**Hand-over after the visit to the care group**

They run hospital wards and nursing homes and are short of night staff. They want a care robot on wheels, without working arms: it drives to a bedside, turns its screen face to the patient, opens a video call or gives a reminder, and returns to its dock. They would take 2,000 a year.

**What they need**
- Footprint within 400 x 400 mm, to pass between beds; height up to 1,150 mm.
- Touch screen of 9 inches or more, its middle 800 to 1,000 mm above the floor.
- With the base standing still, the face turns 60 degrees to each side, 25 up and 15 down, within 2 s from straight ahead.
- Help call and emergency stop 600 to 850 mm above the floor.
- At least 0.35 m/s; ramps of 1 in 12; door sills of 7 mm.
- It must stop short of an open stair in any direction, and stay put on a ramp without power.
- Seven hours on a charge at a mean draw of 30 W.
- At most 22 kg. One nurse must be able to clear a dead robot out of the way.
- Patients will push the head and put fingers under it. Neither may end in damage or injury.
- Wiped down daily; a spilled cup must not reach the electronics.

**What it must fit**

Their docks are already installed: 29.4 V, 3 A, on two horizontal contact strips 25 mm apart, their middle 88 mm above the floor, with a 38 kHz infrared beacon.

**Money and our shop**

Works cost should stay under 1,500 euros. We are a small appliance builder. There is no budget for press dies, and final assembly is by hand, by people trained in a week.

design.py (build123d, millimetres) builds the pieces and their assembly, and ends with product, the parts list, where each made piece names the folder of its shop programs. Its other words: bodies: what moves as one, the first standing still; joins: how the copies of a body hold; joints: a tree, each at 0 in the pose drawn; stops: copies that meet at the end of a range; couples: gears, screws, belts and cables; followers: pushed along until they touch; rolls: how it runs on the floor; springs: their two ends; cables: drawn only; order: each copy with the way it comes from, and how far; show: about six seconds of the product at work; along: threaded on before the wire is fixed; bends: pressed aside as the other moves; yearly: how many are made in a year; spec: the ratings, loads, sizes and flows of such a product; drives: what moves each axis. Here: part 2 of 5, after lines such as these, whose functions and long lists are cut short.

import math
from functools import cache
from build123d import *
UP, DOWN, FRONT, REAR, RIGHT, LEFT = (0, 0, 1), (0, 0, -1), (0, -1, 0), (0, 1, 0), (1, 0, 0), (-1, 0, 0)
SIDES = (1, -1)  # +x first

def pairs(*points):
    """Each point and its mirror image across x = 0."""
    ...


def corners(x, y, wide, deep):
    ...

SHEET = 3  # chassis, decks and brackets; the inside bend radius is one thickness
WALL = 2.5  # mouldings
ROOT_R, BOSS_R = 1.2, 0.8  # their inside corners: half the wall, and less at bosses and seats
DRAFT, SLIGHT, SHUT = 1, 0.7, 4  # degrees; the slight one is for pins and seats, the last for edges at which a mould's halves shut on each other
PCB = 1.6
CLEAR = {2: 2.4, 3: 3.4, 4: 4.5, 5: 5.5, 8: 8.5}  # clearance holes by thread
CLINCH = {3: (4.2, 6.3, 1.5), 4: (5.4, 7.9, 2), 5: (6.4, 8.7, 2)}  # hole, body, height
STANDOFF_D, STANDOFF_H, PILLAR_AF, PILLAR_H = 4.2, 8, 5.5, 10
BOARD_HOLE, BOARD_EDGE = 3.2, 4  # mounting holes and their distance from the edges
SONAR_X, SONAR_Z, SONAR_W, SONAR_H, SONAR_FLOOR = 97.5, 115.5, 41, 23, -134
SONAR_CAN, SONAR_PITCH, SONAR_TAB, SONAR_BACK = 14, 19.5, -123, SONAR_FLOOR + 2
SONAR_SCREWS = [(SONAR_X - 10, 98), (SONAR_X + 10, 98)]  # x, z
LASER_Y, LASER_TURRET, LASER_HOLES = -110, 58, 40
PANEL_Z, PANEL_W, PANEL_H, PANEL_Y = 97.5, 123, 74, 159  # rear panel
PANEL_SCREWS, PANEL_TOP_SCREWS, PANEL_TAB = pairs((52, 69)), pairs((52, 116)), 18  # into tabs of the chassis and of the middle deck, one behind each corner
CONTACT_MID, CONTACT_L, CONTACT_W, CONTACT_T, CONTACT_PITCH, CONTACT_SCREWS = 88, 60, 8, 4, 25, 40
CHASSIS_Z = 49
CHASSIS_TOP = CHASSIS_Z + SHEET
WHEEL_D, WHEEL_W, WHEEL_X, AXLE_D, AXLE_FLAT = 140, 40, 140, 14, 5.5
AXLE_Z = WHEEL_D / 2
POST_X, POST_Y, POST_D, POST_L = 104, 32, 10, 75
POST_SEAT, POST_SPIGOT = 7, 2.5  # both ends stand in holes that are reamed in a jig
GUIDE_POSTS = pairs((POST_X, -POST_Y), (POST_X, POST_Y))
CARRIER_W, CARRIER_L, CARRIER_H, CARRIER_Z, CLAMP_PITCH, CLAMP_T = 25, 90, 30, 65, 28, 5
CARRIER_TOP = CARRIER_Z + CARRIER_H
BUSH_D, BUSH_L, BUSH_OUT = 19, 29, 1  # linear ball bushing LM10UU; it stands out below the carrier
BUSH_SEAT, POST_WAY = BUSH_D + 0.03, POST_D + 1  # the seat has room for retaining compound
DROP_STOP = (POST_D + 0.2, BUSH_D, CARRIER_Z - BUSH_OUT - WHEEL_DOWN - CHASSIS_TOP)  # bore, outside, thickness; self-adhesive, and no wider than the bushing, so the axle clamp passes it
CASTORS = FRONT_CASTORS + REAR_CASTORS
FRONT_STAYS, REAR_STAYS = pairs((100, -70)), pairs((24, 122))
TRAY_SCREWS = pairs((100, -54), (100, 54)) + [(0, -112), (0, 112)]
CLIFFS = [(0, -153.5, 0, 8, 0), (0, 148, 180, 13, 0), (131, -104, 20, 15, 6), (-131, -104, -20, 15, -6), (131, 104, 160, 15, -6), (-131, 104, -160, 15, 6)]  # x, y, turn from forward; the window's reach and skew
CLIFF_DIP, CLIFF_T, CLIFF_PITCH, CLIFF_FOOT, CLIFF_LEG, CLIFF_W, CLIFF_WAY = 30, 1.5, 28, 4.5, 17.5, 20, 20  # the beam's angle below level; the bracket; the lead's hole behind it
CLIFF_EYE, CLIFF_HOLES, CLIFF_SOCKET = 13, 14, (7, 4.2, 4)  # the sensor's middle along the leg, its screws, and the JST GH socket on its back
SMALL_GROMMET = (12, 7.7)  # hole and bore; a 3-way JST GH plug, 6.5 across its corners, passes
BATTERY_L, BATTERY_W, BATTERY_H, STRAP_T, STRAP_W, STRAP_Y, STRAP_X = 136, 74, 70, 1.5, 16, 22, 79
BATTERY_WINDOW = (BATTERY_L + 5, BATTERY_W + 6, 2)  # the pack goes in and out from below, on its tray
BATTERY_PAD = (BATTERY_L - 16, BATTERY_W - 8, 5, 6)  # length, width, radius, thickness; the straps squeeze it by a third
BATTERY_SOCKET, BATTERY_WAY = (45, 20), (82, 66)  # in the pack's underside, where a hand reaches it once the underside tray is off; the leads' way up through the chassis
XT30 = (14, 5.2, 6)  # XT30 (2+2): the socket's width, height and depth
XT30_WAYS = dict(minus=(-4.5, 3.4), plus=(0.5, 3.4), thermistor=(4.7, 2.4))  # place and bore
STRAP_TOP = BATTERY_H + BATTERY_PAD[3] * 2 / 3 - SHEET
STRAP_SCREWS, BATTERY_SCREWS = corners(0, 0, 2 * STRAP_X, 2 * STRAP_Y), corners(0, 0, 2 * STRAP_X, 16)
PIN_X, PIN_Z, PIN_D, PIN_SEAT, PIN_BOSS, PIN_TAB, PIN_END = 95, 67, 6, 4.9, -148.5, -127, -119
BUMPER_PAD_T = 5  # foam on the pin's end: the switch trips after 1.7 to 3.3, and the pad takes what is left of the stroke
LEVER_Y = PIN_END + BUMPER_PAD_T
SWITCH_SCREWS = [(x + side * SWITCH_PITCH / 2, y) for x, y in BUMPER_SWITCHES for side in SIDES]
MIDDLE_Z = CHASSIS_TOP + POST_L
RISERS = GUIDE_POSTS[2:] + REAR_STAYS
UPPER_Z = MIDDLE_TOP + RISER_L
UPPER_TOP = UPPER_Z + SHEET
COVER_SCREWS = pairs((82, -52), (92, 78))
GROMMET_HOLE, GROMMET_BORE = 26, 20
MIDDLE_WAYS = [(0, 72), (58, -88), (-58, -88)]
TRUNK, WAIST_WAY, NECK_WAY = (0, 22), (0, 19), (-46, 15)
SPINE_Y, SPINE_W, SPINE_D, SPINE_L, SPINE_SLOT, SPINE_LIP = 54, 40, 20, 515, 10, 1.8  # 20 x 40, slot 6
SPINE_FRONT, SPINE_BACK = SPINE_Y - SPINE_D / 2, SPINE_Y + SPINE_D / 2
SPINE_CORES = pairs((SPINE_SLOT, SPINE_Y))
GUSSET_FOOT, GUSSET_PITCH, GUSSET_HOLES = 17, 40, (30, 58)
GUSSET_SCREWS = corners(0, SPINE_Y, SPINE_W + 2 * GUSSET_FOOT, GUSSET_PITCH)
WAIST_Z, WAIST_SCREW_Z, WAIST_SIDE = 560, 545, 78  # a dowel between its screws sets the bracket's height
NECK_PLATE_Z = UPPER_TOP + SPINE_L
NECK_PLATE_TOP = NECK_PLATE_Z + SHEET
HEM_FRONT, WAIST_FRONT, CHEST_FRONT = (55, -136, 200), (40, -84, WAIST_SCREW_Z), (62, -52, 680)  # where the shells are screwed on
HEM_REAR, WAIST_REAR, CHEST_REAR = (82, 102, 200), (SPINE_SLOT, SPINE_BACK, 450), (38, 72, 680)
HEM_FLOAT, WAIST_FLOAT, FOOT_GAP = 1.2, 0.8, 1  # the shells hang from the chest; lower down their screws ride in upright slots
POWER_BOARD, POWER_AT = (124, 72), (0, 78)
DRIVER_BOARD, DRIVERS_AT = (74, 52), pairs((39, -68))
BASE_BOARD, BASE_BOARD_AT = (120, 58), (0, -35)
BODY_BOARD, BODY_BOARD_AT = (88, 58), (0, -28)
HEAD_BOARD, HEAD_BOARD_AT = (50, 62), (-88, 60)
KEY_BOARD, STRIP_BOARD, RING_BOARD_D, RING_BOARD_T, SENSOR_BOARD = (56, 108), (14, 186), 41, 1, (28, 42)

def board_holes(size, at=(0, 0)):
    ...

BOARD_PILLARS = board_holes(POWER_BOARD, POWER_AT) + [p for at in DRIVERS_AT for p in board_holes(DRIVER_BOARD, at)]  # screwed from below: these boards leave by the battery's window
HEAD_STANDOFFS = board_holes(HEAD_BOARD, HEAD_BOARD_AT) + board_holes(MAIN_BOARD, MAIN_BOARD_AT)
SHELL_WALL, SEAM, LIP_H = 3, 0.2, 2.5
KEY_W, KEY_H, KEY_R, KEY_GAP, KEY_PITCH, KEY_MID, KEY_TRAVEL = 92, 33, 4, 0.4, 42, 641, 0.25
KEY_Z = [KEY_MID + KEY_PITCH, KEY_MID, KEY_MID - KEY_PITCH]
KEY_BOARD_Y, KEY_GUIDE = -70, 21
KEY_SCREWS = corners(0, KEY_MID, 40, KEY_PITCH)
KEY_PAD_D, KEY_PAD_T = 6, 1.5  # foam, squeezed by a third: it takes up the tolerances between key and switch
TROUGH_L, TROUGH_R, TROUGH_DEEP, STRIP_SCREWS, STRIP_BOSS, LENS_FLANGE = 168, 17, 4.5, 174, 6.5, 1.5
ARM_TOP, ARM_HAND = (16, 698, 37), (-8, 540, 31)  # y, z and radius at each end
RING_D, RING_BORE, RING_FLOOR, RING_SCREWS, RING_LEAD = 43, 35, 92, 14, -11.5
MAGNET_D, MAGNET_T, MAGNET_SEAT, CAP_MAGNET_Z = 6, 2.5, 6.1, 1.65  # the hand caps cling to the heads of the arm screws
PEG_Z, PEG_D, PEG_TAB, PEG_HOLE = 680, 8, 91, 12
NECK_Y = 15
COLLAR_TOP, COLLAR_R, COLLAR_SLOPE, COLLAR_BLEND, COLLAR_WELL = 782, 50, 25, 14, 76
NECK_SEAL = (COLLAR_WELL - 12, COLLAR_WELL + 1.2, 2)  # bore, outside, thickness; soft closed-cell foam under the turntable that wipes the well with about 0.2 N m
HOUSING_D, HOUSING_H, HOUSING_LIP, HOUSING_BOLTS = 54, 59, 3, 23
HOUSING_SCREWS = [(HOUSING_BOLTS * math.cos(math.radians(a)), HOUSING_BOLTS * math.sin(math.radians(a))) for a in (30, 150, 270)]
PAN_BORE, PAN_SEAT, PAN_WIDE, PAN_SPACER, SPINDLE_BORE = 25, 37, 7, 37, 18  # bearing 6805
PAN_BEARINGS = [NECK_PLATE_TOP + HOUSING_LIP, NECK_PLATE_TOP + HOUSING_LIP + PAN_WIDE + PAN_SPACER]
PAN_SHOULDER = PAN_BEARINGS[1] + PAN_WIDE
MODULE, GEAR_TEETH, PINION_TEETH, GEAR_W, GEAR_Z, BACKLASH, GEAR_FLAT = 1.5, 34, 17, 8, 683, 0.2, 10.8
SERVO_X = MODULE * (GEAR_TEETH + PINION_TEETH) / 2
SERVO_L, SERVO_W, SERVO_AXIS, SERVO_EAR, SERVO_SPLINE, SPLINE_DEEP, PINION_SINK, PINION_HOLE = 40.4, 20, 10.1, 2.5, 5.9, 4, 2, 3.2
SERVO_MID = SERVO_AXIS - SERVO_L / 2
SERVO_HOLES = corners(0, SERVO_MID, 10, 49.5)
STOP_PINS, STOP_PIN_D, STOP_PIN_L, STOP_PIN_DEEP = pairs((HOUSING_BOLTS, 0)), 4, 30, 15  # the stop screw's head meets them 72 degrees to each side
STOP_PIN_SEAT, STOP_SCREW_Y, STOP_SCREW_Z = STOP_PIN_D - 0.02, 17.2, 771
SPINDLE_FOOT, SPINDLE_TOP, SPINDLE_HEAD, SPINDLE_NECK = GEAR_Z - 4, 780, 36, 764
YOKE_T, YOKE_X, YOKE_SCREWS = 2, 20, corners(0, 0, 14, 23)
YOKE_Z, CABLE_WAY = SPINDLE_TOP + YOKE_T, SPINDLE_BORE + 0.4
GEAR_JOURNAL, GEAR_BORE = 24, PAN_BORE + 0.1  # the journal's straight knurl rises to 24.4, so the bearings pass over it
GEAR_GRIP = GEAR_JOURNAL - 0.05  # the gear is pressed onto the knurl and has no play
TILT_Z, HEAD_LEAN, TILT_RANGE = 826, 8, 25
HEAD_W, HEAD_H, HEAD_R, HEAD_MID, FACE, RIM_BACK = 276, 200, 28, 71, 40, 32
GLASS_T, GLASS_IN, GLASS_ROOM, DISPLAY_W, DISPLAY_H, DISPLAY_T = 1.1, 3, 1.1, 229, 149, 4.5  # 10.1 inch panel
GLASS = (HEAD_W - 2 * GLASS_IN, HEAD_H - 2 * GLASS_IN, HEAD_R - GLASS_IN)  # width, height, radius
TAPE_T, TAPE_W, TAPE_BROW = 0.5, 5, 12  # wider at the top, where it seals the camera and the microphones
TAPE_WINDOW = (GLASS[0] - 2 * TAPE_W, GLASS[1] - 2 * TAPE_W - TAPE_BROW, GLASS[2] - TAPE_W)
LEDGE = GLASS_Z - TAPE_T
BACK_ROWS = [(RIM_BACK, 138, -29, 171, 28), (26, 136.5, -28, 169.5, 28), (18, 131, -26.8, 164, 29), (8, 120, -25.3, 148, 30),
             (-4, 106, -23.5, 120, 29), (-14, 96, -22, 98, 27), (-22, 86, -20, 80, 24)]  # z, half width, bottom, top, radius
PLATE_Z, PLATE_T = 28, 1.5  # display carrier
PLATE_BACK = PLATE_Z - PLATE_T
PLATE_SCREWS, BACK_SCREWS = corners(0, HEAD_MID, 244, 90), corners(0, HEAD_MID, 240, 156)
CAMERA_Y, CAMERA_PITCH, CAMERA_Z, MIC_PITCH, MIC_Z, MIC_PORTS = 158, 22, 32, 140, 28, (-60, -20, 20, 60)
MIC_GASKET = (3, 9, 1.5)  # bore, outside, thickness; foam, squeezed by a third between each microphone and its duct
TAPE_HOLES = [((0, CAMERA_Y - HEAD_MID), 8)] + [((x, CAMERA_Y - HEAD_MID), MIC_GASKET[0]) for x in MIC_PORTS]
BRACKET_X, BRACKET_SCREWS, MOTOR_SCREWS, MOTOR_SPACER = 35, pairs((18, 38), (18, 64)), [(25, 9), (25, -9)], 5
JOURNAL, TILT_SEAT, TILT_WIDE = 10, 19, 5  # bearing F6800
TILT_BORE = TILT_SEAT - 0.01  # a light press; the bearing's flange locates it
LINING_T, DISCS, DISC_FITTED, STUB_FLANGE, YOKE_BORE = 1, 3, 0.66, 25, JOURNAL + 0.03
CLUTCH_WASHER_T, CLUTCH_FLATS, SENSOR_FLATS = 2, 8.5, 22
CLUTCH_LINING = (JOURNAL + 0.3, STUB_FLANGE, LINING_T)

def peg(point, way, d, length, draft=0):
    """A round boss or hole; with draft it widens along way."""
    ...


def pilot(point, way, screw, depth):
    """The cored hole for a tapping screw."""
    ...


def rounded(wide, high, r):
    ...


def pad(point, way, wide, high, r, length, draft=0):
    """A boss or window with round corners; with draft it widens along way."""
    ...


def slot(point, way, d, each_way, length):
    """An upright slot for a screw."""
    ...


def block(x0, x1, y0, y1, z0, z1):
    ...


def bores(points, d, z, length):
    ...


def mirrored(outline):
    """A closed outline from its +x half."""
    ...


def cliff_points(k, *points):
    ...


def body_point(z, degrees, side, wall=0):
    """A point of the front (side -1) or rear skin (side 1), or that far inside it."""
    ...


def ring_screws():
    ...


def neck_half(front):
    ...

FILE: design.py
def make_neck_rear():
    return neck_half(False)


def rim_bosses():
    """Place, z of the end and screw of each boss behind the ledge."""
    return [(p, PLATE_Z, 2.9) for p in PLATE_SCREWS + BACK_SCREWS] + [(p, CAMERA_Z - 1, 2.2) for p in pairs((CAMERA_PITCH / 2, CAMERA_Y))] + \
           [(p, MIC_Z, 2.2) for p in pairs((MIC_PITCH / 2, CAMERA_Y))]


def make_head_rim():
    with BuildPart() as rim:
        with BuildSketch(Plane.XY.offset(RIM_BACK)):
            with Locations((0, HEAD_MID)):
                RectangleRounded(HEAD_W, HEAD_H, HEAD_R)
        extrude(amount=FACE - RIM_BACK, taper=DRAFT)
        fillet(rim.edges().group_by(Axis.Z)[-1], 1.5)
        add(pad((0, HEAD_MID, LEDGE), UP, GLASS[0] + 2 * GLASS_ROOM, GLASS[1] + 2 * GLASS_ROOM, GLASS[2] + GLASS_ROOM, 2), mode=Mode.SUBTRACT)
        add(pad((0, HEAD_MID, RIM_BACK), UP, HEAD_W - 2 * WALL, HEAD_H - 2 * WALL, HEAD_R - WALL, LEDGE - RIM_BACK - 2.2, -DRAFT), mode=Mode.SUBTRACT)
        add([peg((*p, end), UP, 2.1 * screw, LEDGE - end - 1, DRAFT) for p, end, screw in rim_bosses()])
        add([pilot((*p, end), UP, screw, LEDGE - end - 1.2) for p, end, screw in rim_bosses()], mode=Mode.SUBTRACT)
        ducts = [(x, CAMERA_Y, MIC_Z + MIC_GASKET[2] * 2 / 3) for x in MIC_PORTS]
        add([peg(p, UP, MIC_GASKET[0] + 3, LEDGE - p[2] - 1, DRAFT) for p in ducts])
        add([peg(p, UP, MIC_GASKET[0], LEDGE - p[2] + 0.5, -SLIGHT) for p in ducts], mode=Mode.SUBTRACT)
        add(pad((0, HEAD_MID, RIM_BACK), UP, DISPLAY_W + 1, DISPLAY_H + 1, 1, 8), mode=Mode.SUBTRACT)
        add(peg((0, CAMERA_Y, RIM_BACK), UP, 7.5, 8), mode=Mode.SUBTRACT)
    return rim.part


@cache
def back_solid(wall=0):
    sections = []
    for k, (z, half, low, top, r) in enumerate(BACK_ROWS):
        a, b = BACK_ROWS[max(k - 1, 0)], BACK_ROWS[min(k + 1, len(BACK_ROWS) - 1)]
        slopes = [abs(a[i] - b[i]) / (a[0] - b[0]) for i in (1, 2, 3)]
        lift = wall if k == len(BACK_ROWS) - 1 else wall / 5 if k == 0 else 0
        side, under, over = [wall * math.hypot(1, s) - lift * s for s in slopes]
        outline = rounded(2 * (half - side), top - over - low - under, r - wall)
        sections.append((Pos(0, (top - over + low + under) / 2, z + lift) * outline).outer_wire())
    return Solid.make_loft(sections)


def back_wells(grow=0):
    return [peg((x, y, PLATE_Z - 2 + grow), DOWN, 6.6 + 1.6 * grow, 20, DRAFT) for x, y in BACK_SCREWS]


def back_opening():
    """For the neck."""
    return pad((0, -20, -30), UP, 2 * BRACKET_X - 2, 60, 4, 70, 0.6)


def make_head_back():
    with BuildPart() as room:
        add(back_solid(WALL))
        fillet(room.faces().sort_by(Axis.Z)[0].edges(), ROOT_R)
        add(back_wells(2), mode=Mode.SUBTRACT)
        fillet(room.edges(Select.NEW), BOSS_R)
    with BuildPart() as back:
        add(back_solid())
        add(room.part, mode=Mode.SUBTRACT)
        add(back_wells() + bores(BACK_SCREWS, 3.2, PLATE_Z - 3, 4), mode=Mode.SUBTRACT)
        add(back_opening(), mode=Mode.SUBTRACT)
        add([pad((9 * k, 62, -30), UP, 3, 22, 3, 15) for k in range(-5, 6)], mode=Mode.SUBTRACT)  # vents
    return back.part


def spur_outline(teeth):
    """Involute teeth, 20 degrees, one of them on +x."""
    pitch, angle = MODULE * teeth / 2, math.radians(20)
    base, root, tip = pitch * math.cos(angle), pitch - 1.25 * MODULE, pitch + MODULE

    def flank(r, k, side):
        roll = math.acos(min(base / r, 1))
        turn = 2 * math.pi * k / teeth + side * ((math.pi * MODULE - BACKLASH) / (4 * pitch) + math.tan(angle) - angle - math.tan(roll) + roll)
        return Vector(r * math.cos(turn), r * math.sin(turn))

    edges = []
    for k in range(teeth):
        edges += [Edge.make_line(flank(root, k, -1), flank(base, k, -1)), Edge.make_three_point_arc(*[flank(r, k, -1) for r in (base, pitch, tip)]),
                  Edge.make_line(flank(tip, k, -1), flank(tip, k, 1)), Edge.make_three_point_arc(*[flank(r, k, 1) for r in (tip, pitch, base)]),
                  Edge.make_line(flank(base, k, 1), flank(root, k, 1)), Edge.make_line(flank(root, k, 1), flank(root, k + 1, -1))]
    return Face(Wire(edges))


def make_pan_gear():
    """Its bore grips the spindle's knurl and has a flat that clocks it; the hub stands against the lower bearing."""
    hub, throat = PAN_BEARINGS[0] - GEAR_Z, (0, 0, GEAR_W)
    with BuildPart() as groove:  # leaves a web
        add(Solid.extrude(Face(Wire.make_circle(21), [Wire.make_circle(15)]), (0, 0, GEAR_W - WALL)))
        fillet(groove.edges().group_by(Axis.Z)[-1], ROOT_R)
    with BuildPart() as gear:
        extrude(spur_outline(GEAR_TEETH), GEAR_W, UP)
        add(groove.part, mode=Mode.SUBTRACT)
        add(peg((0, 0, hub), DOWN, 28.8, hub - GEAR_W + 1, DRAFT))
        fillet(gear.edges(Select.NEW), ROOT_R)
        add(peg(throat, DOWN, GEAR_GRIP, GEAR_W) - pad((0, GEAR_FLAT + 3.12, GEAR_W), DOWN, 18, 6, 1, GEAR_W, -SLIGHT), mode=Mode.SUBTRACT)
        add(peg(throat, UP, GEAR_BORE, hub, SLIGHT), mode=Mode.SUBTRACT)
    return gear.part


def make_pan_pinion():
    with BuildPart() as pinion:
        extrude(spur_outline(PINION_TEETH), GEAR_W, UP)
        add(Solid.extrude(Face(Wire.make_circle(8.5), [Wire.make_circle(5.2)]).moved(Pos(0, 0, WALL)), (0, 0, GEAR_W)), mode=Mode.SUBTRACT)
        add(peg((0, 0, 0), UP, 6.4, PINION_SINK), mode=Mode.SUBTRACT)
        add(peg((0, 0, 0), UP, PINION_HOLE, GEAR_W), mode=Mode.SUBTRACT)
        with BuildSketch(Plane.XY.offset(GEAR_W)):  # socket for the servo's 25-tooth spline
            add(spline_outline(0.02))
        extrude(amount=-SPLINE_DEEP, mode=Mode.SUBTRACT)
    return pinion.part


def spline_outline(grow=0):
    return Face(Wire.make_polygon([Vector(SERVO_SPLINE / 2 + grow - 0.25 * (k % 2), 0).rotate(Axis.Z, 7.2 * k) for k in range(50)]))


# ---------------------------------------------------------------- Sheet metal, all
def flange(corner, out, rise, wide, high, t=SHEET, tip=3):
    """A square bend and its leg. corner: where the leg's outer face meets the plate's inner face."""
    with BuildPart() as leg:
        with BuildSketch(Plane.XZ):
            with BuildLine():
                Polyline((-t, t), (-t, high), (0, high), (0, t))
                RadiusArc((0, t), (-2 * t, -t), 2 * t)
                Line((-2 * t, -t), (-2 * t, 0))
                RadiusArc((-2 * t, 0), (-t, t), -t)
            make_face()
        extrude(amount=wide / 2, both=True)
        if tip:
            fillet(leg.edges().filter_by(Axis.X).group_by(Axis.Z)[-1], tip)
    return Plane(corner, x_dir=out, z_dir=rise) * leg.part


def relief(corner, out, rise, wide, t=SHEET):
    """The notch in which a leg is bent up, with a relief slot on each side."""
    cut = block(-2 * t, 60, -wide / 2 - t, wide / 2 + t, -t, 0).fuse(*[pad((-2 * t, side * (wide + t) / 2, -t), UP, 3 * t, t, t, t) for side in SIDES])
    return Plane(corner, x_dir=out, z_dir=rise) * cut


def plate(outline, z, t=SHEET, r=6, sharp=()):
    """A flat blank with round corners, but for those at which a bend starts."""
    with BuildPart() as blank:
        with BuildSketch(Plane.XY.offset(z)) as shape:
            Polygon(*outline, align=None)
            fillet([v for v in shape.vertices() if not any(abs(abs(v.X) - x) + abs(v.Y - y) < 0.01 for x, y in sharp)], r)
        extrude(amount=t, dir=UP)
    return blank.part


CLIFF_SCREWS = [p for k in range(len(CLIFFS)) for p in cliff_points(k, *pairs((CLIFF_PITCH / 2, 0)))]
CLIFF_WAYS = [p for k in range(len(CLIFFS)) for p in cliff_points(k, (0, CLIFF_WAY))]
CLIFF_BEND = Pos(0, -CLIFF_FOOT, -2 * CLIFF_T)  # the axis of the bracket's bend
CLIFF_SEAT = CLIFF_BEND * Rot(90 + CLIFF_DIP, 0, 0) * Pos(0, -CLIFF_EYE, 2 * CLIFF_T)  # on the leg, with z along the beam


def chassis_tapped():
    return [(p, 3) for p in TRAY_SCREWS + STRAP_SCREWS + BATTERY_SCREWS + CLIFF_SCREWS] + [(p, 2) for p in SWITCH_SCREWS]


def make_chassis_plate():
    side, tail = WHEEL_X - WHEEL_W / 2 - 3, PANEL_Y - 2 * SHEET
    outline = [(42, -158), (78, -146), (116, -130), (149, -104), (155, -74), (side, -74), (side, -23), (89, -23), (89, 23), (side, 23),
               (side, 74), (155, 74), (149, 104), (110, 136), (72, tail)]
    with BuildPart() as chassis:
        add(plate(mirrored(outline), CHASSIS_Z, r=4))
        add(pad((0, 0, CHASSIS_Z), UP, *BATTERY_WINDOW, SHEET), mode=Mode.SUBTRACT)
        for x, in pairs((PIN_X,)):  # bumper guides, open below for the clips
            add(relief((x, PIN_TAB, CHASSIS_TOP), FRONT, UP, 30), mode=Mode.SUBTRACT)
            add(flange((x, PIN_TAB, CHASSIS_TOP), FRONT, UP, 30, 24))
            add([block(x - 6.5, x + 6.5, PIN_TAB - 1, LEVER_Y + 2, CHASSIS_Z - 1, 58), peg((x, PIN_TAB, PIN_Z), REAR, PIN_D + 0.3, SHEET)], mode=Mode.SUBTRACT)
        for x, z in PANEL_SCREWS:
            add(flange((x, PANEL_Y, CHASSIS_TOP), REAR, UP, 20, 25))
            add(peg((x, PANEL_Y, z), FRONT, 3, SHEET), mode=Mode.SUBTRACT)  # M3
        holes = [(p, CLEAR[8]) for p in CASTORS] + [(p, POST_SEAT) for p in GUIDE_POSTS] + [(p, CLEAR[5]) for p in FRONT_STAYS + REAR_STAYS] + [(p, CLEAR[3]) for p in BOARD_PILLARS]
        holes += chassis_tapped() + [(p, SMALL_GROMMET[0]) for p in CLIFF_WAYS] + [(BATTERY_WAY, GROMMET_HOLE)]
        add([peg((*p, CHASSIS_Z), UP, d, SHEET) for p, d in holes], mode=Mode.SUBTRACT)
    return chassis.part


def make_cliff_bracket():
    t, half = CLIFF_T, CLIFF_PITCH / 2 + 4.5
    with BuildPart() as bracket:
        add(plate(mirrored([(half, -CLIFF_FOOT), (half, CLIFF_FOOT)]), -t, t, 3))
        with BuildSketch(Plane.XZ.offset(CLIFF_FOOT)):
            with Locations((0, -t / 2)):
                Rectangle(CLIFF_W, t)
        revolve(axis=Axis(CLIFF_BEND.position, RIGHT), revolution_arc=90 + CLIFF_DIP)
        with BuildSketch(Plane(CLIFF_SEAT)) as leg:
            with Locations((0, CLIFF_EYE - CLIFF_LEG / 2)):
                Rectangle(CLIFF_W, CLIFF_LEG)
            fillet(leg.vertices().group_by(Axis.Y)[0], 2)
            with GridLocations(CLIFF_HOLES, 0, 2, 1):
                Circle(1, mode=Mode.SUBTRACT)  # M2
            with Locations((0, -CLIFF_SOCKET[1] / 2 - 0.6)):  # open for the sensor's socket
                RectangleRounded(CLIFF_SOCKET[0] + 1, 2 * CLIFF_SOCKET[1] + 2.4, 0.8, mode=Mode.SUBTRACT)
        extrude(amount=-t)
        add(bores(pairs((CLIFF_PITCH / 2, 0)), CLEAR[3], -t, t), mode=Mode.SUBTRACT)
    return bracket.part


def make_axle_clamp():
    with BuildPart() as clamp:
        with BuildSketch():
            RectangleRounded(CARRIER_W, CLAMP_PITCH + 15, 4)
            with GridLocations(0, CLAMP_PITCH, 1, 2):
                Circle(CLEAR[5] / 2, mode=Mode.SUBTRACT)
        extrude(amount=CLAMP_T)
    return clamp.part


def make_battery_tray():
    half, wall = BATTERY_W / 2 + 0.5 + STRAP_T, BATTERY_L - 10
    edge = [(wall / 2, half - 2 * STRAP_T), (BATTERY_L / 2 + 4, 16), (STRAP_X + 8, 16)]
    edge += [(x, -y) for x, y in reversed(edge)]
    with BuildPart() as tray:
        add(plate(mirrored(edge), 0, STRAP_T, 3, sharp=[edge[0], edge[-1]]))
        add([flange((0, side * half, STRAP_T), (0, side, 0), UP, wall, 16, STRAP_T) for side in SIDES])
        add(bores(BATTERY_SCREWS, CLEAR[3], 0, STRAP_T), mode=Mode.SUBTRACT)
        add(pad((*BATTERY_SOCKET, 0), UP, XT30[0] + 6, XT30[1] + 6, 2, STRAP_T), mode=Mode.SUBTRACT)  # for the battery's plug
    return tray.part


def make_battery_strap():
    t, leg, top, end = STRAP_T, BATTERY_L / 2 + 0.5, STRAP_TOP, STRAP_X + 8
    with BuildPart() as strap:
        with BuildSketch(Plane.XZ) as section:
            Polygon(*mirrored([(leg, top), (leg, 0), (end, 0), (end, t), (leg + t, t), (leg + t, top + t)]), align=None)
            for x, z, r in ((leg, top, t), (leg + t, top + t, 2 * t), (leg, 0, 2 * t), (leg + t, t, t)):
                fillet([v for v in section.vertices() if abs(abs(v.X) - x) + abs(v.Y - z) < 0.01], r)
        extrude(amount=STRAP_W / 2, both=True)
        add(bores(pairs((STRAP_X, 0)), CLEAR[3], 0, t), mode=Mode.SUBTRACT)
    return strap.part


def make_battery_pad():
    with BuildPart() as foam:
        with BuildSketch():
            RectangleRounded(*BATTERY_PAD[:3])
        extrude(amount=BATTERY_PAD[3])
    return foam.part


def make_key_pad():
    with BuildPart() as foam:
        with BuildSketch():
            Circle(KEY_PAD_D / 2)
        extrude(amount=KEY_PAD_T)
    return foam.part


def make_bumper_pad():
    with BuildPart() as foam:
        with BuildSketch():
            Circle(PIN_D / 2)
        extrude(amount=BUMPER_PAD_T)
    return foam.part


def make_glass_tape():
    with BuildPart() as tape:
        with BuildSketch():
            RectangleRounded(*GLASS)
            with Locations((0, -TAPE_BROW / 2)):
                RectangleRounded(*TAPE_WINDOW, mode=Mode.SUBTRACT)
            for place, d in TAPE_HOLES:
                with Locations(place):
                    Circle(d / 2, mode=Mode.SUBTRACT)
        extrude(amount=TAPE_T)
    return tape.part


def washer(bore, outside, t):
    with BuildPart() as ring:
        with BuildSketch():
            Circle(outside / 2)
            Circle(bore / 2, mode=Mode.SUBTRACT)
        extrude(amount=t)
    return ring.part


def make_drop_stop():
    return washer(*DROP_STOP)


def make_neck_seal():
    return washer(*NECK_SEAL)


def make_microphone_gasket():
    return washer(*MIC_GASKET)


def make_clutch_lining():
    return washer(*CLUTCH_LINING)


def make_clutch_washer():
    """Keyed to the shaft, so that slipping can't turn the nut."""
    with BuildSketch() as bore:
        Circle(CLUTCH_LINING[0] / 2)
        Rectangle(STUB_FLANGE, CLUTCH_FLATS + 0.3, mode=Mode.INTERSECT)
    with BuildPart() as ring:
        with BuildSketch():
            Circle(STUB_FLANGE / 2)
            add(bore.sketch, mode=Mode.SUBTRACT)
        extrude(amount=CLUTCH_WASHER_T)
    return ring.part


def make_charge_contact():
    with BuildPart() as contact:
        with BuildSketch():
            SlotOverall(CONTACT_L, CONTACT_W)
            with GridLocations(CONTACT_SCREWS / 2, 0, 3, 1):
                Circle(1.5, mode=Mode.SUBTRACT)  # M3
        extrude(amount=CONTACT_T)
    return contact.part


def make_middle_deck():
    edge, front, tail = SONAR_X + 20, SONAR_TAB + 2 * SHEET, PANEL_Y - 2 * SHEET
    arm = [(PANEL_TOP_SCREWS[0][0] + side * PANEL_TAB / 2, tail) for side in SIDES]
    with BuildPart() as deck:
        add(plate(mirrored([(28, LASER_Y - 37), (46, front), (edge, front), (edge, 72), (100, 118), (arm[0][0], 134), *arm, (arm[1][0], 136)]), MIDDLE_Z, sharp=[(edge, front), *arm]))
        add([flange((x, SONAR_TAB, MIDDLE_Z), FRONT, DOWN, 40, 36) for x, in pairs((SONAR_X,))])
        add([peg((x, SONAR_TAB, z), REAR, CLEAR[3], SHEET) for x, z in pairs(*SONAR_SCREWS)], mode=Mode.SUBTRACT)
        for x, z in PANEL_TOP_SCREWS:
            add(flange((x, PANEL_Y, MIDDLE_Z), REAR, DOWN, PANEL_TAB, 17))
            add(peg((x, PANEL_Y, z), FRONT, 3, SHEET), mode=Mode.SUBTRACT)  # M3
        holes = [(p, POST_SEAT) for p in GUIDE_POSTS] + [(p, CLEAR[5]) for p in FRONT_STAYS + REAR_STAYS] + [(p, CLINCH[4][0]) for p in COVER_SCREWS] + [(p, GROMMET_HOLE) for p in MIDDLE_WAYS]
        holes += [(p, STANDOFF_D) for p in board_holes(BASE_BOARD, BASE_BOARD_AT)] + [(p, CLEAR[3]) for p in corners(0, LASER_Y, LASER_HOLES, LASER_HOLES)]
        add([peg((*p, MIDDLE_Z), UP, d, SHEET) for p, d in holes], mode=Mode.SUBTRACT)
    return deck.part


def make_upper_deck():
    rim = [body_point(UPPER_TOP, 15 * k if side > 0 else 180 - 15 * k, side, SHELL_WALL + 2.5) for side in SIDES for k in range(12)]
    rim = [Vector(round(p.X), round(p.Y), UPPER_Z) for p in rim]
    with BuildPart() as deck:
        extrude(Face(Wire([Edge.make_three_point_arc(rim[k], rim[k + 1], rim[(k + 2) % len(rim)]) for k in range(0, len(rim), 2)])), SHEET, UP)
        for (x, y, z), out in [(p, FRONT) for p in pairs(HEM_FRONT)] + [(p, REAR) for p in pairs(HEM_REAR)]:
            add(relief((x, y, UPPER_TOP), out, UP, 18), mode=Mode.SUBTRACT)
            add(flange((x, y, UPPER_TOP), out, UP, 18, 25))
        add([slot(p, REAR, 4, HEM_FLOAT, SHEET) for p in pairs(HEM_FRONT)] + [peg(p, FRONT, CLINCH[4][0], SHEET) for p in pairs(HEM_REAR)], mode=Mode.SUBTRACT)
        holes = [(p, CLEAR[5]) for p in RISERS + SPINE_CORES] + [(p, CLINCH[5][0]) for p in GUSSET_SCREWS] + [(TRUNK, GROMMET_HOLE)]
        add([peg((*p, UPPER_Z), UP, d, SHEET) for p, d in holes], mode=Mode.SUBTRACT)
    return deck.part


def make_spine_gusset():
    wide, top = GUSSET_PITCH + 20, GUSSET_HOLES[1] + 12
    with BuildPart() as gusset:
        with BuildSketch(Plane.YZ) as web:
            Polygon(*mirrored([(wide / 2, 2 * SHEET), (wide / 2, 20), (SPINE_D / 2, top)]), align=None)
            fillet([v for v in web.vertices() if v.Y > 10], 5)
        extrude(amount=SHEET, dir=RIGHT)
        add(flange((SHEET, 0, 0), DOWN, RIGHT, wide, GUSSET_FOOT + 6))
        add(bores([(GUSSET_FOOT, side * GUSSET_PITCH / 2) for side in SIDES], CLEAR[5], 0, SHEET), mode=Mode.SUBTRACT)
        add([peg((0, 0, z), RIGHT, CLEAR[5], SHEET) for z in GUSSET_HOLES], mode=Mode.SUBTRACT)
    return gusset.part

def make_waist_bracket():
    (x, y, z), bend, hand = WAIST_FRONT, 2 * SHEET, ARM_HAND[0]
    front, side = (x + 9, y + bend), [(WAIST_SIDE - bend, hand - 8), (WAIST_SIDE - bend, hand + 8)]
    back = (SPINE_W / 2, SPINE_FRONT - bend)
    with BuildPart() as bracket:
        add(plate(mirrored([front, (62, -50), *side, (50, 28), back]), WAIST_Z, sharp=[front, *side, back]))
        add([flange((u, y, WAIST_Z), FRONT, DOWN, 18, 23) for u, in pairs((x,))] + [flange((0, SPINE_FRONT, WAIST_Z), REAR, DOWN, SPINE_W, 24)])
        add([flange((s * WAIST_SIDE, hand, WAIST_Z), (s, 0, 0), DOWN, 16, 34) for s in SIDES])
        add([slot((u, y, z), REAR, 4, WAIST_FLOAT, SHEET) for u, in pairs((x,))], mode=Mode.SUBTRACT)
        add([peg((u, SPINE_FRONT, z), FRONT, d, SHEET) for u, d in pairs((SPINE_SLOT, CLEAR[5])) + [(0, STOP_PIN_D + 0.2)]], mode=Mode.SUBTRACT)
        add([peg((s * WAIST_SIDE, *p), (-s, 0, 0), CLINCH[3][0], SHEET) for s in SIDES for p in ring_screws()], mode=Mode.SUBTRACT)
        add(bores(board_holes(BODY_BOARD, BODY_BOARD_AT), STANDOFF_D, WAIST_Z, SHEET) + bores([WAIST_WAY], GROMMET_HOLE, WAIST_Z, SHEET), mode=Mode.SUBTRACT)
    return bracket.part


def servo_screws():
    return [(SERVO_X + x, NECK_Y + y) for x, y in SERVO_HOLES]


def make_neck_plate():
    bend, z = 2 * SHEET, NECK_PLATE_Z
    front, side, back = (CHEST_FRONT[0] + 9, CHEST_FRONT[1] + bend), [(PEG_TAB - bend, -13), (PEG_TAB - bend, 13)], (CHEST_REAR[0] + 9, CHEST_REAR[1] - bend)
    with BuildPart() as deck:
        add(plate(mirrored([front, (78, -30), *side, (70, 48), back]), z, sharp=[front, *side, back]))
        for (x, y, level), out, d in [(p, FRONT, 4) for p in pairs(CHEST_FRONT)] + [(p, REAR, CLINCH[4][0]) for p in pairs(CHEST_REAR)]:
            add(flange((x, y, z), out, DOWN, 18, 26))
            add(peg((x, y, level), -Vector(out), d, SHEET), mode=Mode.SUBTRACT)
        for s in SIDES:
            add(flange((s * PEG_TAB, 0, z), (s, 0, 0), DOWN, 26, 31))
            add(peg((s * PEG_TAB, 0, PEG_Z), (-s, 0, 0), PEG_HOLE, SHEET), mode=Mode.SUBTRACT)
        add(bores([(0, NECK_Y)], 30, z, SHEET), mode=Mode.SUBTRACT)
        add(pad((SERVO_X, NECK_Y + SERVO_MID, z), UP, SERVO_W + 0.6, SERVO_L + 0.6, 1, SHEET), mode=Mode.SUBTRACT)
        holes = [(p, CLEAR[5]) for p in SPINE_CORES] + [((x, y + NECK_Y), CLEAR[3]) for x, y in HOUSING_SCREWS] + [(p, 3) for p in servo_screws()] + [(NECK_WAY, GROMMET_HOLE)]
        add([peg((*p, z), UP, d, SHEET) for p, d in holes], mode=Mode.SUBTRACT)
    return deck.part


def make_turntable():
    with BuildPart() as disc:
        with BuildSketch():
            Circle(COLLAR_WELL / 2 - 0.7)
            Circle(CABLE_WAY / 2, mode=Mode.SUBTRACT)
            with Locations(*YOKE_SCREWS):
                Circle(CLEAR[3] / 2, mode=Mode.SUBTRACT)
        extrude(amount=YOKE_T)
    return disc.part


def make_tilt_yoke():
    t, axis, flat = YOKE_T, TILT_Z - YOKE_Z, YOKE_X - 2 * YOKE_T
    with BuildPart() as yoke:
        add(plate(mirrored([(11, -16.5), (flat, -13), (flat, 13), (11, 16.5)]), 0, t, 4, sharp=[(flat, -13), (flat, 13)]))
        for s in SIDES:
            add(flange((s * YOKE_X, 0, t), (s, 0, 0), UP, 26, axis - t, t, 0))
            add(peg((s * YOKE_X, 0, axis), (-s, 0, 0), 26, t))
            add(peg((s * YOKE_X, 0, axis), (-s, 0, 0), YOKE_BORE, t), mode=Mode.SUBTRACT)
        add(bores([(0, 0)], CABLE_WAY, 0, t) + bores(YOKE_SCREWS, CLEAR[3], 0, t), mode=Mode.SUBTRACT)
    return yoke.part


def head_bracket(side, motor_hole):
    bend, y0, y1 = PLATE_BACK - 2 * SHEET, 29, 73
    with BuildPart() as bracket:
        with BuildSketch(Plane.YZ.offset(side * BRACKET_X)) as web:
            Polygon((-16, -16), (40, -16), (y1, 6), (y1, bend), (y0, bend), (14, 17), (-16, 17), align=None)
            fillet([v for v in web.vertices() if v.Y < bend - 1], 12)
        extrude(amount=SHEET, dir=(side, 0, 0))
        add(flange((side * BRACKET_X, (y0 + y1) / 2, PLATE_BACK), UP, (-side, 0, 0), y1 - y0, 25))
        add([peg((side * BRACKET_X, y, z), (side, 0, 0), d, SHEET) for (y, z), d in [((0, 0), TILT_BORE)] + [(p, motor_hole) for p in MOTOR_SCREWS]], mode=Mode.SUBTRACT)
        add(bores([p for p in BRACKET_SCREWS if p[0] * side > 0], CLEAR[4], PLATE_BACK - SHEET, SHEET), mode=Mode.SUBTRACT)
    return bracket.part


def make_motor_bracket():
    return head_bracket(1, CLEAR[3])


def make_sensor_bracket():
    return head_bracket(-1, 3)  # tapped M3


def make_display_carrier():
    with BuildPart() as carrier:
        add(plate(mirrored([(106, -5), (106, 17), (129, 17), (129, 125), (106, 125), (106, 146)]), PLATE_BACK, PLATE_T, 5))
        holes = [(p, CLEAR[3]) for p in PLATE_SCREWS] + [(p, CLINCH[4][0]) for p in BRACKET_SCREWS] + [(p, STANDOFF_D) for p in HEAD_STANDOFFS]
        add([peg((*p, PLATE_BACK), UP, d, PLATE_T) for p, d in holes], mode=Mode.SUBTRACT)
        add([pad((x, 116, PLATE_BACK), UP, 16, 36, 5, PLATE_T) for x, in pairs((82,))], mode=Mode.SUBTRACT)  # for the display's and the antennas' leads
    return carrier.part


# ---------------------------------------------------------------- Turned, milled and sawn pieces, all
def turned(profile):
    """A body of revolution about z from (diameter, z) points."""
    with BuildPart() as body:
        with BuildSketch(Plane.XZ):
            Polygon(*[(d / 2, z) for d, z in profile], align=None)
        revolve(axis=Axis.Z)
    return body.part


POST_TIP, POST_THREAD, POST_FLATS, POST_FLATS_L = POST_SEAT - 0.03, 13, 8, 9


def make_guide_post():
    """Hardened shaft, ground h6 as sold, with a spigot at each end and two spanner flats at the top."""
    half = [(0, -POST_SPIGOT), (POST_TIP - 0.6, -POST_SPIGOT), (POST_TIP, 0.3 - POST_SPIGOT), (POST_TIP, 0), (POST_D - 0.6, 0), (POST_D, 0.3)]
    with BuildPart() as post:
        add(turned(half + [(d, POST_L - z) for d, z in reversed(half)]))
        add([pad((0, side * (POST_FLATS / 2 + 1), POST_L), DOWN, POST_D, 2, 0.5, POST_FLATS_L) for side in SIDES], mode=Mode.SUBTRACT)
        for z, way in ((-POST_SPIGOT, UP), (POST_L + POST_SPIGOT, DOWN)):
            add([peg((0, 0, z), way, 5, POST_THREAD), peg((0, 0, z), way, 4.2, POST_THREAD + 3)], mode=Mode.SUBTRACT)  # M5
    return post.part


PIN_L, PIN_SPIGOT, PIN_NECK, PIN_GROOVE = PIN_END - PIN_BOSS, 8, 5, PIN_TAB + SHEET - PIN_BOSS
PIN_KNURL = PIN_SEAT + 0.05


def make_bumper_pin():
    d, neck = PIN_D, PIN_NECK  # the spigot is knurled; groove for DIN 6799
    return turned([(0, -PIN_SPIGOT), (PIN_KNURL - 0.8, -PIN_SPIGOT), (PIN_KNURL, 0.6 - PIN_SPIGOT), (PIN_KNURL, 0), (d, 0), (d, PIN_GROOVE - 0.1), (neck, PIN_GROOVE - 0.1), (neck, PIN_GROOVE + 0.7),
                   (d, PIN_GROOVE + 0.7), (d, PIN_L - 0.5), (d - 1, PIN_L), (0, PIN_L)])


CLIP_GROOVE, CLIP_D, PAN_LIP, SPACER_D = PAN_SHOULDER - NECK_PLATE_TOP, 39, 33, PAN_SEAT - 0.2
SPINDLE_STEPS = [z - SPINDLE_FOOT for z in (GEAR_Z, PAN_BEARINGS[0] - 1, PAN_SHOULDER, SPINDLE_NECK, SPINDLE_TOP)]
SPINDLE_GROOVE, SPINDLE_SHOULDER, SPINDLE_FLAT = 22.9, 27, SPINDLE_STEPS[0] + GEAR_W + 1  # the shoulder is a 6805's abutment, and turns inside the lugs of the DIN 472 circlip
BORE_CLIP_W, SHAFT_CLIP_W = 1.6, 1.3  # grooves for DIN 472 and DIN 471


def make_pan_housing():
    with BuildPart() as housing:
        add(turned([(PAN_LIP, 0), (HOUSING_D - 1, 0), (HOUSING_D, 0.5), (HOUSING_D, HOUSING_H - 0.5), (HOUSING_D - 1, HOUSING_H), (PAN_SEAT + 1.6, HOUSING_H), (PAN_SEAT, HOUSING_H - 0.8),
                    (PAN_SEAT, CLIP_GROOVE + BORE_CLIP_W), (CLIP_D, CLIP_GROOVE + BORE_CLIP_W), (CLIP_D, CLIP_GROOVE), (PAN_SEAT, CLIP_GROOVE), (PAN_SEAT, HOUSING_LIP), (PAN_LIP, HOUSING_LIP)]))
        add([peg((*p, HOUSING_H), DOWN, d, deep) for p in STOP_PINS for d, deep in ((STOP_PIN_SEAT, STOP_PIN_DEEP + 1), (STOP_PIN_D - 0.2, STOP_PIN_DEEP + 2))], mode=Mode.SUBTRACT)
        for z, way in ((0, UP), (HOUSING_H, DOWN)):
            add([peg((x, y, z), way, d, deep) for x, y in HOUSING_SCREWS for d, deep in ((3, 8), (2.5, 10))], mode=Mode.SUBTRACT)  # M3
    return housing.part


def make_bearing_spacer():
    return turned([(PAN_LIP, 0), (SPACER_D - 0.6, 0), (SPACER_D, 0.3), (SPACER_D, PAN_SPACER - 0.3), (SPACER_D - 0.6, PAN_SPACER), (PAN_LIP, PAN_SPACER)])


def make_pan_spindle():
    """From its foot: circlip groove, the gear's knurled journal with its flat, both bearing seats, shoulder, head with the stop screw's seat."""
    (groove, seats, shoulder, neck, top), d = SPINDLE_STEPS, GEAR_JOURNAL
    with BuildPart() as spindle:
        add(turned([(SPINDLE_BORE, 0), (d - 1.2, 0), (d, 0.6), (d, groove - SHAFT_CLIP_W), (SPINDLE_GROOVE, groove - SHAFT_CLIP_W), (SPINDLE_GROOVE, groove), (d, groove), (d, seats),
                    (PAN_BORE, seats + 1), (PAN_BORE, shoulder), (SPINDLE_SHOULDER, shoulder), (SPINDLE_SHOULDER, neck), (SPINDLE_HEAD - 1, neck), (SPINDLE_HEAD, neck + 0.5),
                    (SPINDLE_HEAD, top - 0.5), (SPINDLE_HEAD - 1, top), (SPINDLE_BORE, top)]))
        add([block(-9, 9, GEAR_FLAT, 15, 0, SPINDLE_FLAT), block(-9, 9, STOP_SCREW_Y, SPINDLE_HEAD, neck, top)], mode=Mode.SUBTRACT)
        add(peg((0, 0, STOP_SCREW_Z - SPINDLE_FOOT), REAR, 6, SPINDLE_HEAD), mode=Mode.SUBTRACT)  # M6
        add([peg((x, y, top), DOWN, d, deep) for x, y in YOKE_SCREWS for d, deep in ((3, 8), (2.5, 10))], mode=Mode.SUBTRACT)  # M3
    return spindle.part


STUB_FOOT, STUB_END, D_HOLE_FROM, SET_SCREW_X = YOKE_X - 14, BRACKET_X + TILT_WIDE - 1, 25, 31  # along the tilt axis
STUB_FLANGE_END, STUB_SHOULDER, BROACH_ROOM, D_PLAY, MAGNET_DEEP = YOKE_X + LINING_T + 3, 12.5, 6.2, 0.03, 1.5
FLATS_END = YOKE_X - YOKE_T - 0.3


def stub(collar):
    """From the inside out: thread M10 x 0.75, seat in the yoke, flange, shoulder, bearing seat."""
    d, flange_end = JOURNAL, STUB_FLANGE_END
    return turned([(0, STUB_FOOT), (d - 1.2, STUB_FOOT), (d, STUB_FOOT + 0.6), (d, collar), (STUB_FLANGE, collar), (STUB_FLANGE, flange_end), (STUB_SHOULDER, flange_end),
                   (STUB_SHOULDER, BRACKET_X - 1), (d, BRACKET_X - 1), (d, STUB_END - 0.4), (d - 0.8, STUB_END), (0, STUB_END)])


def d_outline(grow=0):
    """The worm gear motor's 6 mm shaft with its flat."""
    with BuildSketch() as outline:
        Circle(3 + grow)
        with Locations((2.5 + grow, 0)):
            Rectangle(2, 8, align=(Align.MIN, Align.CENTER), mode=Mode.SUBTRACT)
    return outline.sketch.face()


def make_clutch_shaft():
    with BuildPart() as shaft:
        add(stub(YOKE_X + LINING_T))
        extrude(d_outline(D_PLAY), STUB_END, UP, mode=Mode.SUBTRACT)
        add(peg((0, 0, 0), UP, BROACH_ROOM, D_HOLE_FROM), mode=Mode.SUBTRACT)
        add(peg((2, 0, SET_SCREW_X), RIGHT, 3, 5), mode=Mode.SUBTRACT)  # M3
        add([pad((0, side * (CLUTCH_FLATS / 2 + 1), 0), UP, JOURNAL, 2, 0.5, FLATS_END) for side in SIDES], mode=Mode.SUBTRACT)  # flats for the washer
    return shaft.part


def make_sensor_shaft():
    with BuildPart() as shaft:
        add(stub(YOKE_X))
        add([pad((0, side * (SENSOR_FLATS / 2 + 1), 0), UP, STUB_FLANGE, 2, 0.5, STUB_END) for side in SIDES], mode=Mode.SUBTRACT)  # flats to turn it into its nut
        add(peg((0, 0, STUB_END), DOWN, MAGNET_SEAT, MAGNET_DEEP), mode=Mode.SUBTRACT)
    return shaft.part


def make_wheel_carrier():
    axle = AXLE_Z - CARRIER_Z
    with BuildPart() as carrier:
        Box(CARRIER_W, CARRIER_L, CARRIER_H, align=(Align.CENTER, Align.CENTER, Align.MIN))
        with BuildSketch(Plane.YZ):  # bed of the axle
            with Locations((0, axle - AXLE_D / 2)):
                SlotCenterToCenter(AXLE_D, AXLE_D, rotation=90)
        extrude(amount=CARRIER_W, both=True, mode=Mode.SUBTRACT)
        for d, deep in ((BUSH_SEAT, BUSH_L - BUSH_OUT), (POST_WAY, CARRIER_H)):
            add(bores([(0, side * POST_Y) for side in SIDES], d, 0, deep), mode=Mode.SUBTRACT)
        add([peg((0, side * CLAMP_PITCH / 2, 0), UP, d, deep) for side in SIDES for d, deep in ((5, 12), (4.2, 15))], mode=Mode.SUBTRACT)  # M5
        add([peg((0, 0, CARRIER_H), DOWN, d, deep) for d, deep in ((4, 9), (3.3, 11.5))], mode=Mode.SUBTRACT)  # M4
    return carrier.part


def spine_section():
    """Outline and holes of the 20 x 40 profile with six slots of 6."""
    slot = [(3.1, 0), (3.1, SPINE_LIP), (5.5, SPINE_LIP), (5.5, 3.4), (2.9, 6)]
    slot = [(-u, v) for u, v in slot] + slot[::-1]
    w, d, c = SPINE_W / 2, SPINE_D / 2, 1
    half = [(x + u, v - d) for x in (-SPINE_SLOT, SPINE_SLOT) for u, v in slot] + [(w - c, -d), (w, c - d)] + [(w - v, u) for u, v in slot] + [(w, d - c), (w - c, d)]
    cores = [[(x + 2.1 * math.cos(k * math.pi / 12), 2.1 * math.sin(k * math.pi / 12)) for k in range(24)] for x in (-SPINE_SLOT, SPINE_SLOT)]
    return half + [(-x, -y) for x, y in half], cores + [[(3, -8), (3, -6.3), (5.5, -3), (5.5, 3), (3, 6.3), (3, 8), (-3, 8), (-3, 6.3), (-5.5, 3), (-5.5, -3), (-3, -6.3), (-3, -8)]]


def make_spine():
    outline, holes = spine_section()
    with BuildPart() as spine:
        with BuildSketch():
            Polygon(*outline, align=None)
            Polygon(*holes[-1], align=None, mode=Mode.SUBTRACT)
            with GridLocations(2 * SPINE_SLOT, 0, 2, 1):
                Circle(2.1, mode=Mode.SUBTRACT)
        extrude(amount=SPINE_L)
        add([peg((x, 0, z), way, 5, 16) for x, in pairs((SPINE_SLOT,)) for z, way in ((0, UP), (SPINE_L, DOWN))], mode=Mode.SUBTRACT)  # M5
        add(peg((0, -SPINE_D / 2, WAIST_SCREW_Z - UPPER_TOP), REAR, STOP_PIN_SEAT, SPINE_D), mode=Mode.SUBTRACT)  # for the waist bracket's dowel
    return spine.part


# The wheel springs press with 12 N as fitted and 1.7 at full drop: 50 N on each wheel, and 80 N on the castors, which keep the robot upright
WHEEL_SPRING = dict(wire=1.4, outer=14, active_coils=10, free_length=39, fitted_length=MIDDLE_Z - CARRIER_TOP)
BUMPER_SPRING = dict(wire=0.6, outer=8, active_coils=8, free_length=28.5, fitted_length=PIN_TAB - PIN_BOSS)  # 2.5 N as fitted


def make_wheel_spring():
    return washer(WHEEL_SPRING["outer"] - 2 * WHEEL_SPRING["wire"], WHEEL_SPRING["outer"], WHEEL_SPRING["fitted_length"])


def make_bumper_spring():
    return washer(BUMPER_SPRING["outer"] - 2 * BUMPER_SPRING["wire"], BUMPER_SPRING["outer"], BUMPER_SPRING["fitted_length"])


# ---------------------------------------------------------------- Bare circuit boards, all
def board(size, holes, r=2):
    with BuildPart() as blank:
        with BuildSketch():
            RectangleRounded(*size, r)
            for place, d in holes:
                with Locations(place):
                    Circle(d / 2, mode=Mode.SUBTRACT)
        extrude(amount=PCB)
    return blank.part


def corner_holes(size):
    return [(p, BOARD_HOLE) for p in board_holes(size)]


KEY_BOARD_HOLES = [((x, z - KEY_MID), BOARD_HOLE) for x, z in KEY_SCREWS] + [((x, z - KEY_MID), 3) for z in KEY_Z for x, in pairs((KEY_GUIDE,))]
TACT_LEGS = corners(0, 0, 6.5, 4.5)
STRIP_BOARD_HOLES = [((0, side * STRIP_SCREWS / 2), 2.4) for side in SIDES]
RING_BOARD_HOLES = [((0, side * RING_SCREWS / 2), BOARD_HOLE) for side in SIDES]
SENSOR_CHIP = 9  # from the board's middle to the tilt axis
SENSOR_BOARD_HOLES = [((z, y - SENSOR_CHIP), BOARD_HOLE) for y, z in MOTOR_SCREWS]


def make_power_board():
    return board(POWER_BOARD, corner_holes(POWER_BOARD))


def make_wheel_driver():
    return board(DRIVER_BOARD, corner_holes(DRIVER_BOARD))


def make_base_controller():
    return board(BASE_BOARD, corner_holes(BASE_BOARD))


def make_body_controller():
    return board(BODY_BOARD, corner_holes(BODY_BOARD))


def make_head_controller():
    return board(HEAD_BOARD, corner_holes(HEAD_BOARD))


def make_key_board():
    return board(KEY_BOARD, KEY_BOARD_HOLES + [((x, y + z - KEY_MID), 1) for z in KEY_Z for x, y in TACT_LEGS])


def make_strip_board():
    return board(STRIP_BOARD, STRIP_BOARD_HOLES)


def make_tilt_sensor_board():
    return board(SENSOR_BOARD, SENSOR_BOARD_HOLES)


def make_ring_board():
    with BuildPart() as blank:
        with BuildSketch():
            Circle(RING_BOARD_D / 2)
            with Locations(*[p for p, _ in RING_BOARD_HOLES]):
                Circle(BOARD_HOLE / 2, mode=Mode.SUBTRACT)
        extrude(amount=RING_BOARD_T)
    return blank.part


# ---------------------------------------------------------------- Bought parts
HEADS = {("ISO7380", 3): (5.7, 1.65, 2), ("ISO7380", 4): (7.6, 2.2, 2.5), ("ISO7380", 5): (9.5, 2.75, 3), ("ISO4762", 3): (5.5, 3, 2.5), ("ISO4762", 5): (8.5, 5, 4), ("ISO4762", 6): (10, 6, 5),
         ("ISO7045", 2): (4, 1.6, 0), ("ISO7045", 3): (5.6, 2.4, 0), ("TAPPING", 2.2): (4.2, 1.8, 0), ("TAPPING", 2.9): (5.5, 2.4, 0), ("TAPPING", 3.5): (6.6, 2.9, 0)}  # across, high, key


def hexagon(across_flats, z, height):
    with BuildPart() as prism:
        with BuildSketch(Plane.XY.offset(z)):
            RegularPolygon(across_flats / 2, 6, major_radius=False)
        extrude(amount=height)
    return prism.part


@cache
def make_screw(standard, d, length):
    across, high, key_size = HEADS[standard, d]
    rim, crown = {"ISO7380": (0.15, 0.5), "ISO4762": (0.9, 0.9)}.get(standard, (0.5, 0.62))
    tip, point = (0.2 * d, 0.8 * d) if standard == "TAPPING" else (0.76 * d, 0.12 * d)
    with BuildPart() as screw:
        add(turned([(0, -length), (tip, -length), (d, point - length), (d, 0), (across, 0), (across, rim * high), (crown * across, high), (0, high)]))
        if key_size:
            add(hexagon(key_size, 0.45 * high, high), mode=Mode.SUBTRACT)
        else:
            add([block(-a, a, -b, b, 0.45 * high, high) for a, b in ((0.26 * across, 0.06 * across), (0.06 * across, 0.26 * across))], mode=Mode.SUBTRACT)
    return screw.part


def make_set_screw():
    with BuildPart() as screw:
        add(turned([(0, -3), (2, -3), (3, -2.5), (3, 0), (0, 0)]))
        add(hexagon(1.5, -1.2, 2), mode=Mode.SUBTRACT)
    return screw.part


def make_nut(d, across_flats, high, collar=0):
    with BuildPart() as nut:
        add(hexagon(across_flats, 0, high))
        if collar:
            add(peg((0, 0, high), UP, across_flats - 1, collar))
        add(peg((0, 0, 0), UP, d, high + collar), mode=Mode.SUBTRACT)
    return nut.part


@cache
def make_clinch_nut(d):
    shank, body, high = CLINCH[d]
    return turned([(d, -0.9), (shank, -0.9), (shank, 0), (body, 0), (body, high), (d, high)])


@cache
def make_board_standoff():
    return washer(3, STANDOFF_D, STANDOFF_H)


def make_board_pillar():
    up = (Align.CENTER, Align.CENTER, Align.MIN)
    with BuildPart() as pillar:
        Cylinder(0.59 * PILLAR_AF, PILLAR_H, align=up)
        chamfer(pillar.edges().filter_by(GeomType.CIRCLE), 0.08 * PILLAR_AF)
        with BuildSketch():
            RegularPolygon(PILLAR_AF / 2, 6, major_radius=False, rotation=30)
        extrude(amount=PILLAR_H, mode=Mode.INTERSECT)
        Cylinder(1.5, PILLAR_H, align=up, mode=Mode.SUBTRACT)  # M3
    return pillar.part


def make_pillar(length, stud):
    """A hexagon pillar M5, tapped at the top, and tapped or with a stud at the foot."""
    with BuildPart() as pillar:
        add(hexagon(10, 0, length))
        add(peg((0, 0, length), DOWN, 5, 12), mode=Mode.SUBTRACT)
        add(peg((0, 0, 0), DOWN, 5, stud) if stud else peg((0, 0, 0), UP, 5, 12), mode=Mode.ADD if stud else Mode.SUBTRACT)
    return pillar.part


@cache
def make_slot_nut():
    with BuildPart() as nut:
        with BuildSketch(Plane.YZ):
            Polygon(*mirrored([(2.9, 0.9), (2.9, 0), (4.9, 0), (4.9, -1.7), (3, -3.6)]), align=None)
        extrude(amount=5, both=True)
        add(peg((0, 0, -4), UP, 5, 6), mode=Mode.SUBTRACT)
    return nut.part


def make_grommet(hole, bore):
    """Pushed cone first into a 3 mm panel, which lies from z = 0 up."""
    return turned([(bore, -2), (hole - 1, -2), (hole + 1.2, -0.4), (hole + 1.2, 0), (hole, 0), (hole, SHEET), (hole + 4, SHEET), (hole + 4, SHEET + 1.5), (bore, SHEET + 1.5)])


def make_stop_pin():
    d = STOP_PIN_D
    return turned([(0, 0), (d - 0.6, 0), (d, 0.6), (d, STOP_PIN_L - 0.4), (d - 0.6, STOP_PIN_L), (0, STOP_PIN_L)])


def make_magnet():
    with BuildPart() as magnet:
        Cylinder(MAGNET_D / 2, MAGNET_T, align=(Align.CENTER, Align.CENTER, Align.MIN))
    return magnet.part


def make_cable_bush():
    d = SPINDLE_BORE
    return turned([(d - 2, -8), (d - 0.8, -8), (d, -7), (d, 0), (d + 2.5, 0), (d + 2.5, 1), (d - 1, 1), (d - 2, 0.5)])


def make_circlip(bore, outside, t, gap):
    with BuildPart() as clip:
        add(washer(bore, outside, t))
        add(block(-gap / 2, gap / 2, 0, outside, 0, t), mode=Mode.SUBTRACT)
    return clip.part


def make_bush():
    return make_bearing_ring(POST_D + 0.05, BUSH_D, BUSH_L, 0.5)  # its rows of balls are left out


def make_bump_stop():
    return turned([(0, -8), (4, -8), (4, 0), (15, 0), (15, 28), (12, 30), (0, 30)])


def make_bearing_ring(bore, outside, wide, edge=0.3):
    return turned([(bore + 2 * edge, 0), (outside - 2 * edge, 0), (outside, edge), (outside, wide - edge), (outside - 2 * edge, wide), (bore + 2 * edge, wide), (bore, wide - edge), (bore, edge)])


def make_tilt_bearing_outer():
    return turned([(13.2, -1), (21, -1), (21, 0), (TILT_SEAT, 0), (TILT_SEAT, TILT_WIDE - 1), (13.2, TILT_WIDE - 1)])


def make_hub_axle():
    """Along z from the wheel's middle, inward, with the windings and the brake; the flat is at -y and the leads leave through the end."""
    face, seat = WHEEL_W / 2, WHEEL_X - POST_X - CARRIER_W / 2
    end = seat + CARRIER_W + 3
    with BuildPart() as axle:
        add(turned([(0, -14), (98, -14), (98, 14), (20, 14), (20, seat), (AXLE_D, seat), (AXLE_D, end), (8, end), (8, face), (0, face)]))
        add(block(-8, 8, -10, -AXLE_FLAT, seat, seat + CARRIER_W + 0.2), mode=Mode.SUBTRACT)
    return axle.part


def make_hub_shell():
    face = WHEEL_W / 2
    with BuildPart() as shell:
        add(turned([(0, -face), (30, -face), (36, 2 - face), (104, 2 - face), (108, 1 - face), (114, 1 - face), (114, face - 1), (108, face - 1), (104, face - 2), (36, face - 2),
                    (32, face), (20.2, face), (20.2, 14.2), (99, 14.2), (99, -14.2), (0, -14.2)]))
        with PolarLocations(47, 6):  # cover screws
            with Locations((0, 0, 1.4 - face)):
                Cylinder(2.8, 1.2)
    return shell.part


def make_tyre():
    with BuildPart() as tyre:
        add(turned([(114, -WHEEL_W / 2), (WHEEL_D, -WHEEL_W / 2), (WHEEL_D, WHEEL_W / 2), (114, WHEEL_W / 2)]))
        fillet(tyre.edges().filter_by(GeomType.CIRCLE).sort_by(SortBy.RADIUS)[-2:], 7)
        add([Pos(0, 0, z - 1) * washer(WHEEL_D - 3, WHEEL_D + 2, 2) for z in (-6, 6)], mode=Mode.SUBTRACT)
    return tyre.part


def make_battery():
    with BuildPart() as pack:
        Box(BATTERY_L, BATTERY_W, BATTERY_H, align=(Align.CENTER, Align.CENTER, Align.MIN))
        fillet(pack.edges(), 4)
        add(pad((*BATTERY_SOCKET, 0), UP, *XT30[:2], 1, XT30[2]), mode=Mode.SUBTRACT)
    return pack.part


def make_battery_plug():
    with BuildPart() as plug:
        add([pad((0, 0, 0), DOWN, XT30[0], XT30[1] + 0.04, 1, XT30[2]), pad((0, 0, 0), UP, XT30[0] + 1, XT30[1] + 1, 1.5, 10)])
        add([peg((x, 0, -XT30[2]), UP, d, XT30[2] + 10) for x, d in XT30_WAYS.values()], mode=Mode.SUBTRACT)  # for the leads with their contacts
    return plug.part


def make_laser_scanner():
    with BuildPart() as scanner:
        add(turned([(0, 0), (68, 0), (70, 1), (70, 19), (68, 20), (LASER_TURRET, 20), (LASER_TURRET, 42), (LASER_TURRET - 4, 44), (0, 44)]))
        add(bores(corners(0, 0, LASER_HOLES, LASER_HOLES), 3, 0, 6), mode=Mode.SUBTRACT)
    return scanner.part


def make_sonar():
    deep = SONAR_TAB - SONAR_BACK
    with BuildPart() as sonar:
        add(pad((0, 0, 0), UP, 40, 18, 3, deep))
        add(bores(pairs((SONAR_PITCH / 2, 0)), SONAR_CAN, deep, 8.4))
        add(bores(pairs((SONAR_PITCH / 2, 0)), SONAR_CAN - 2.4, deep + 7.8, 1), mode=Mode.SUBTRACT)
    return sonar.part
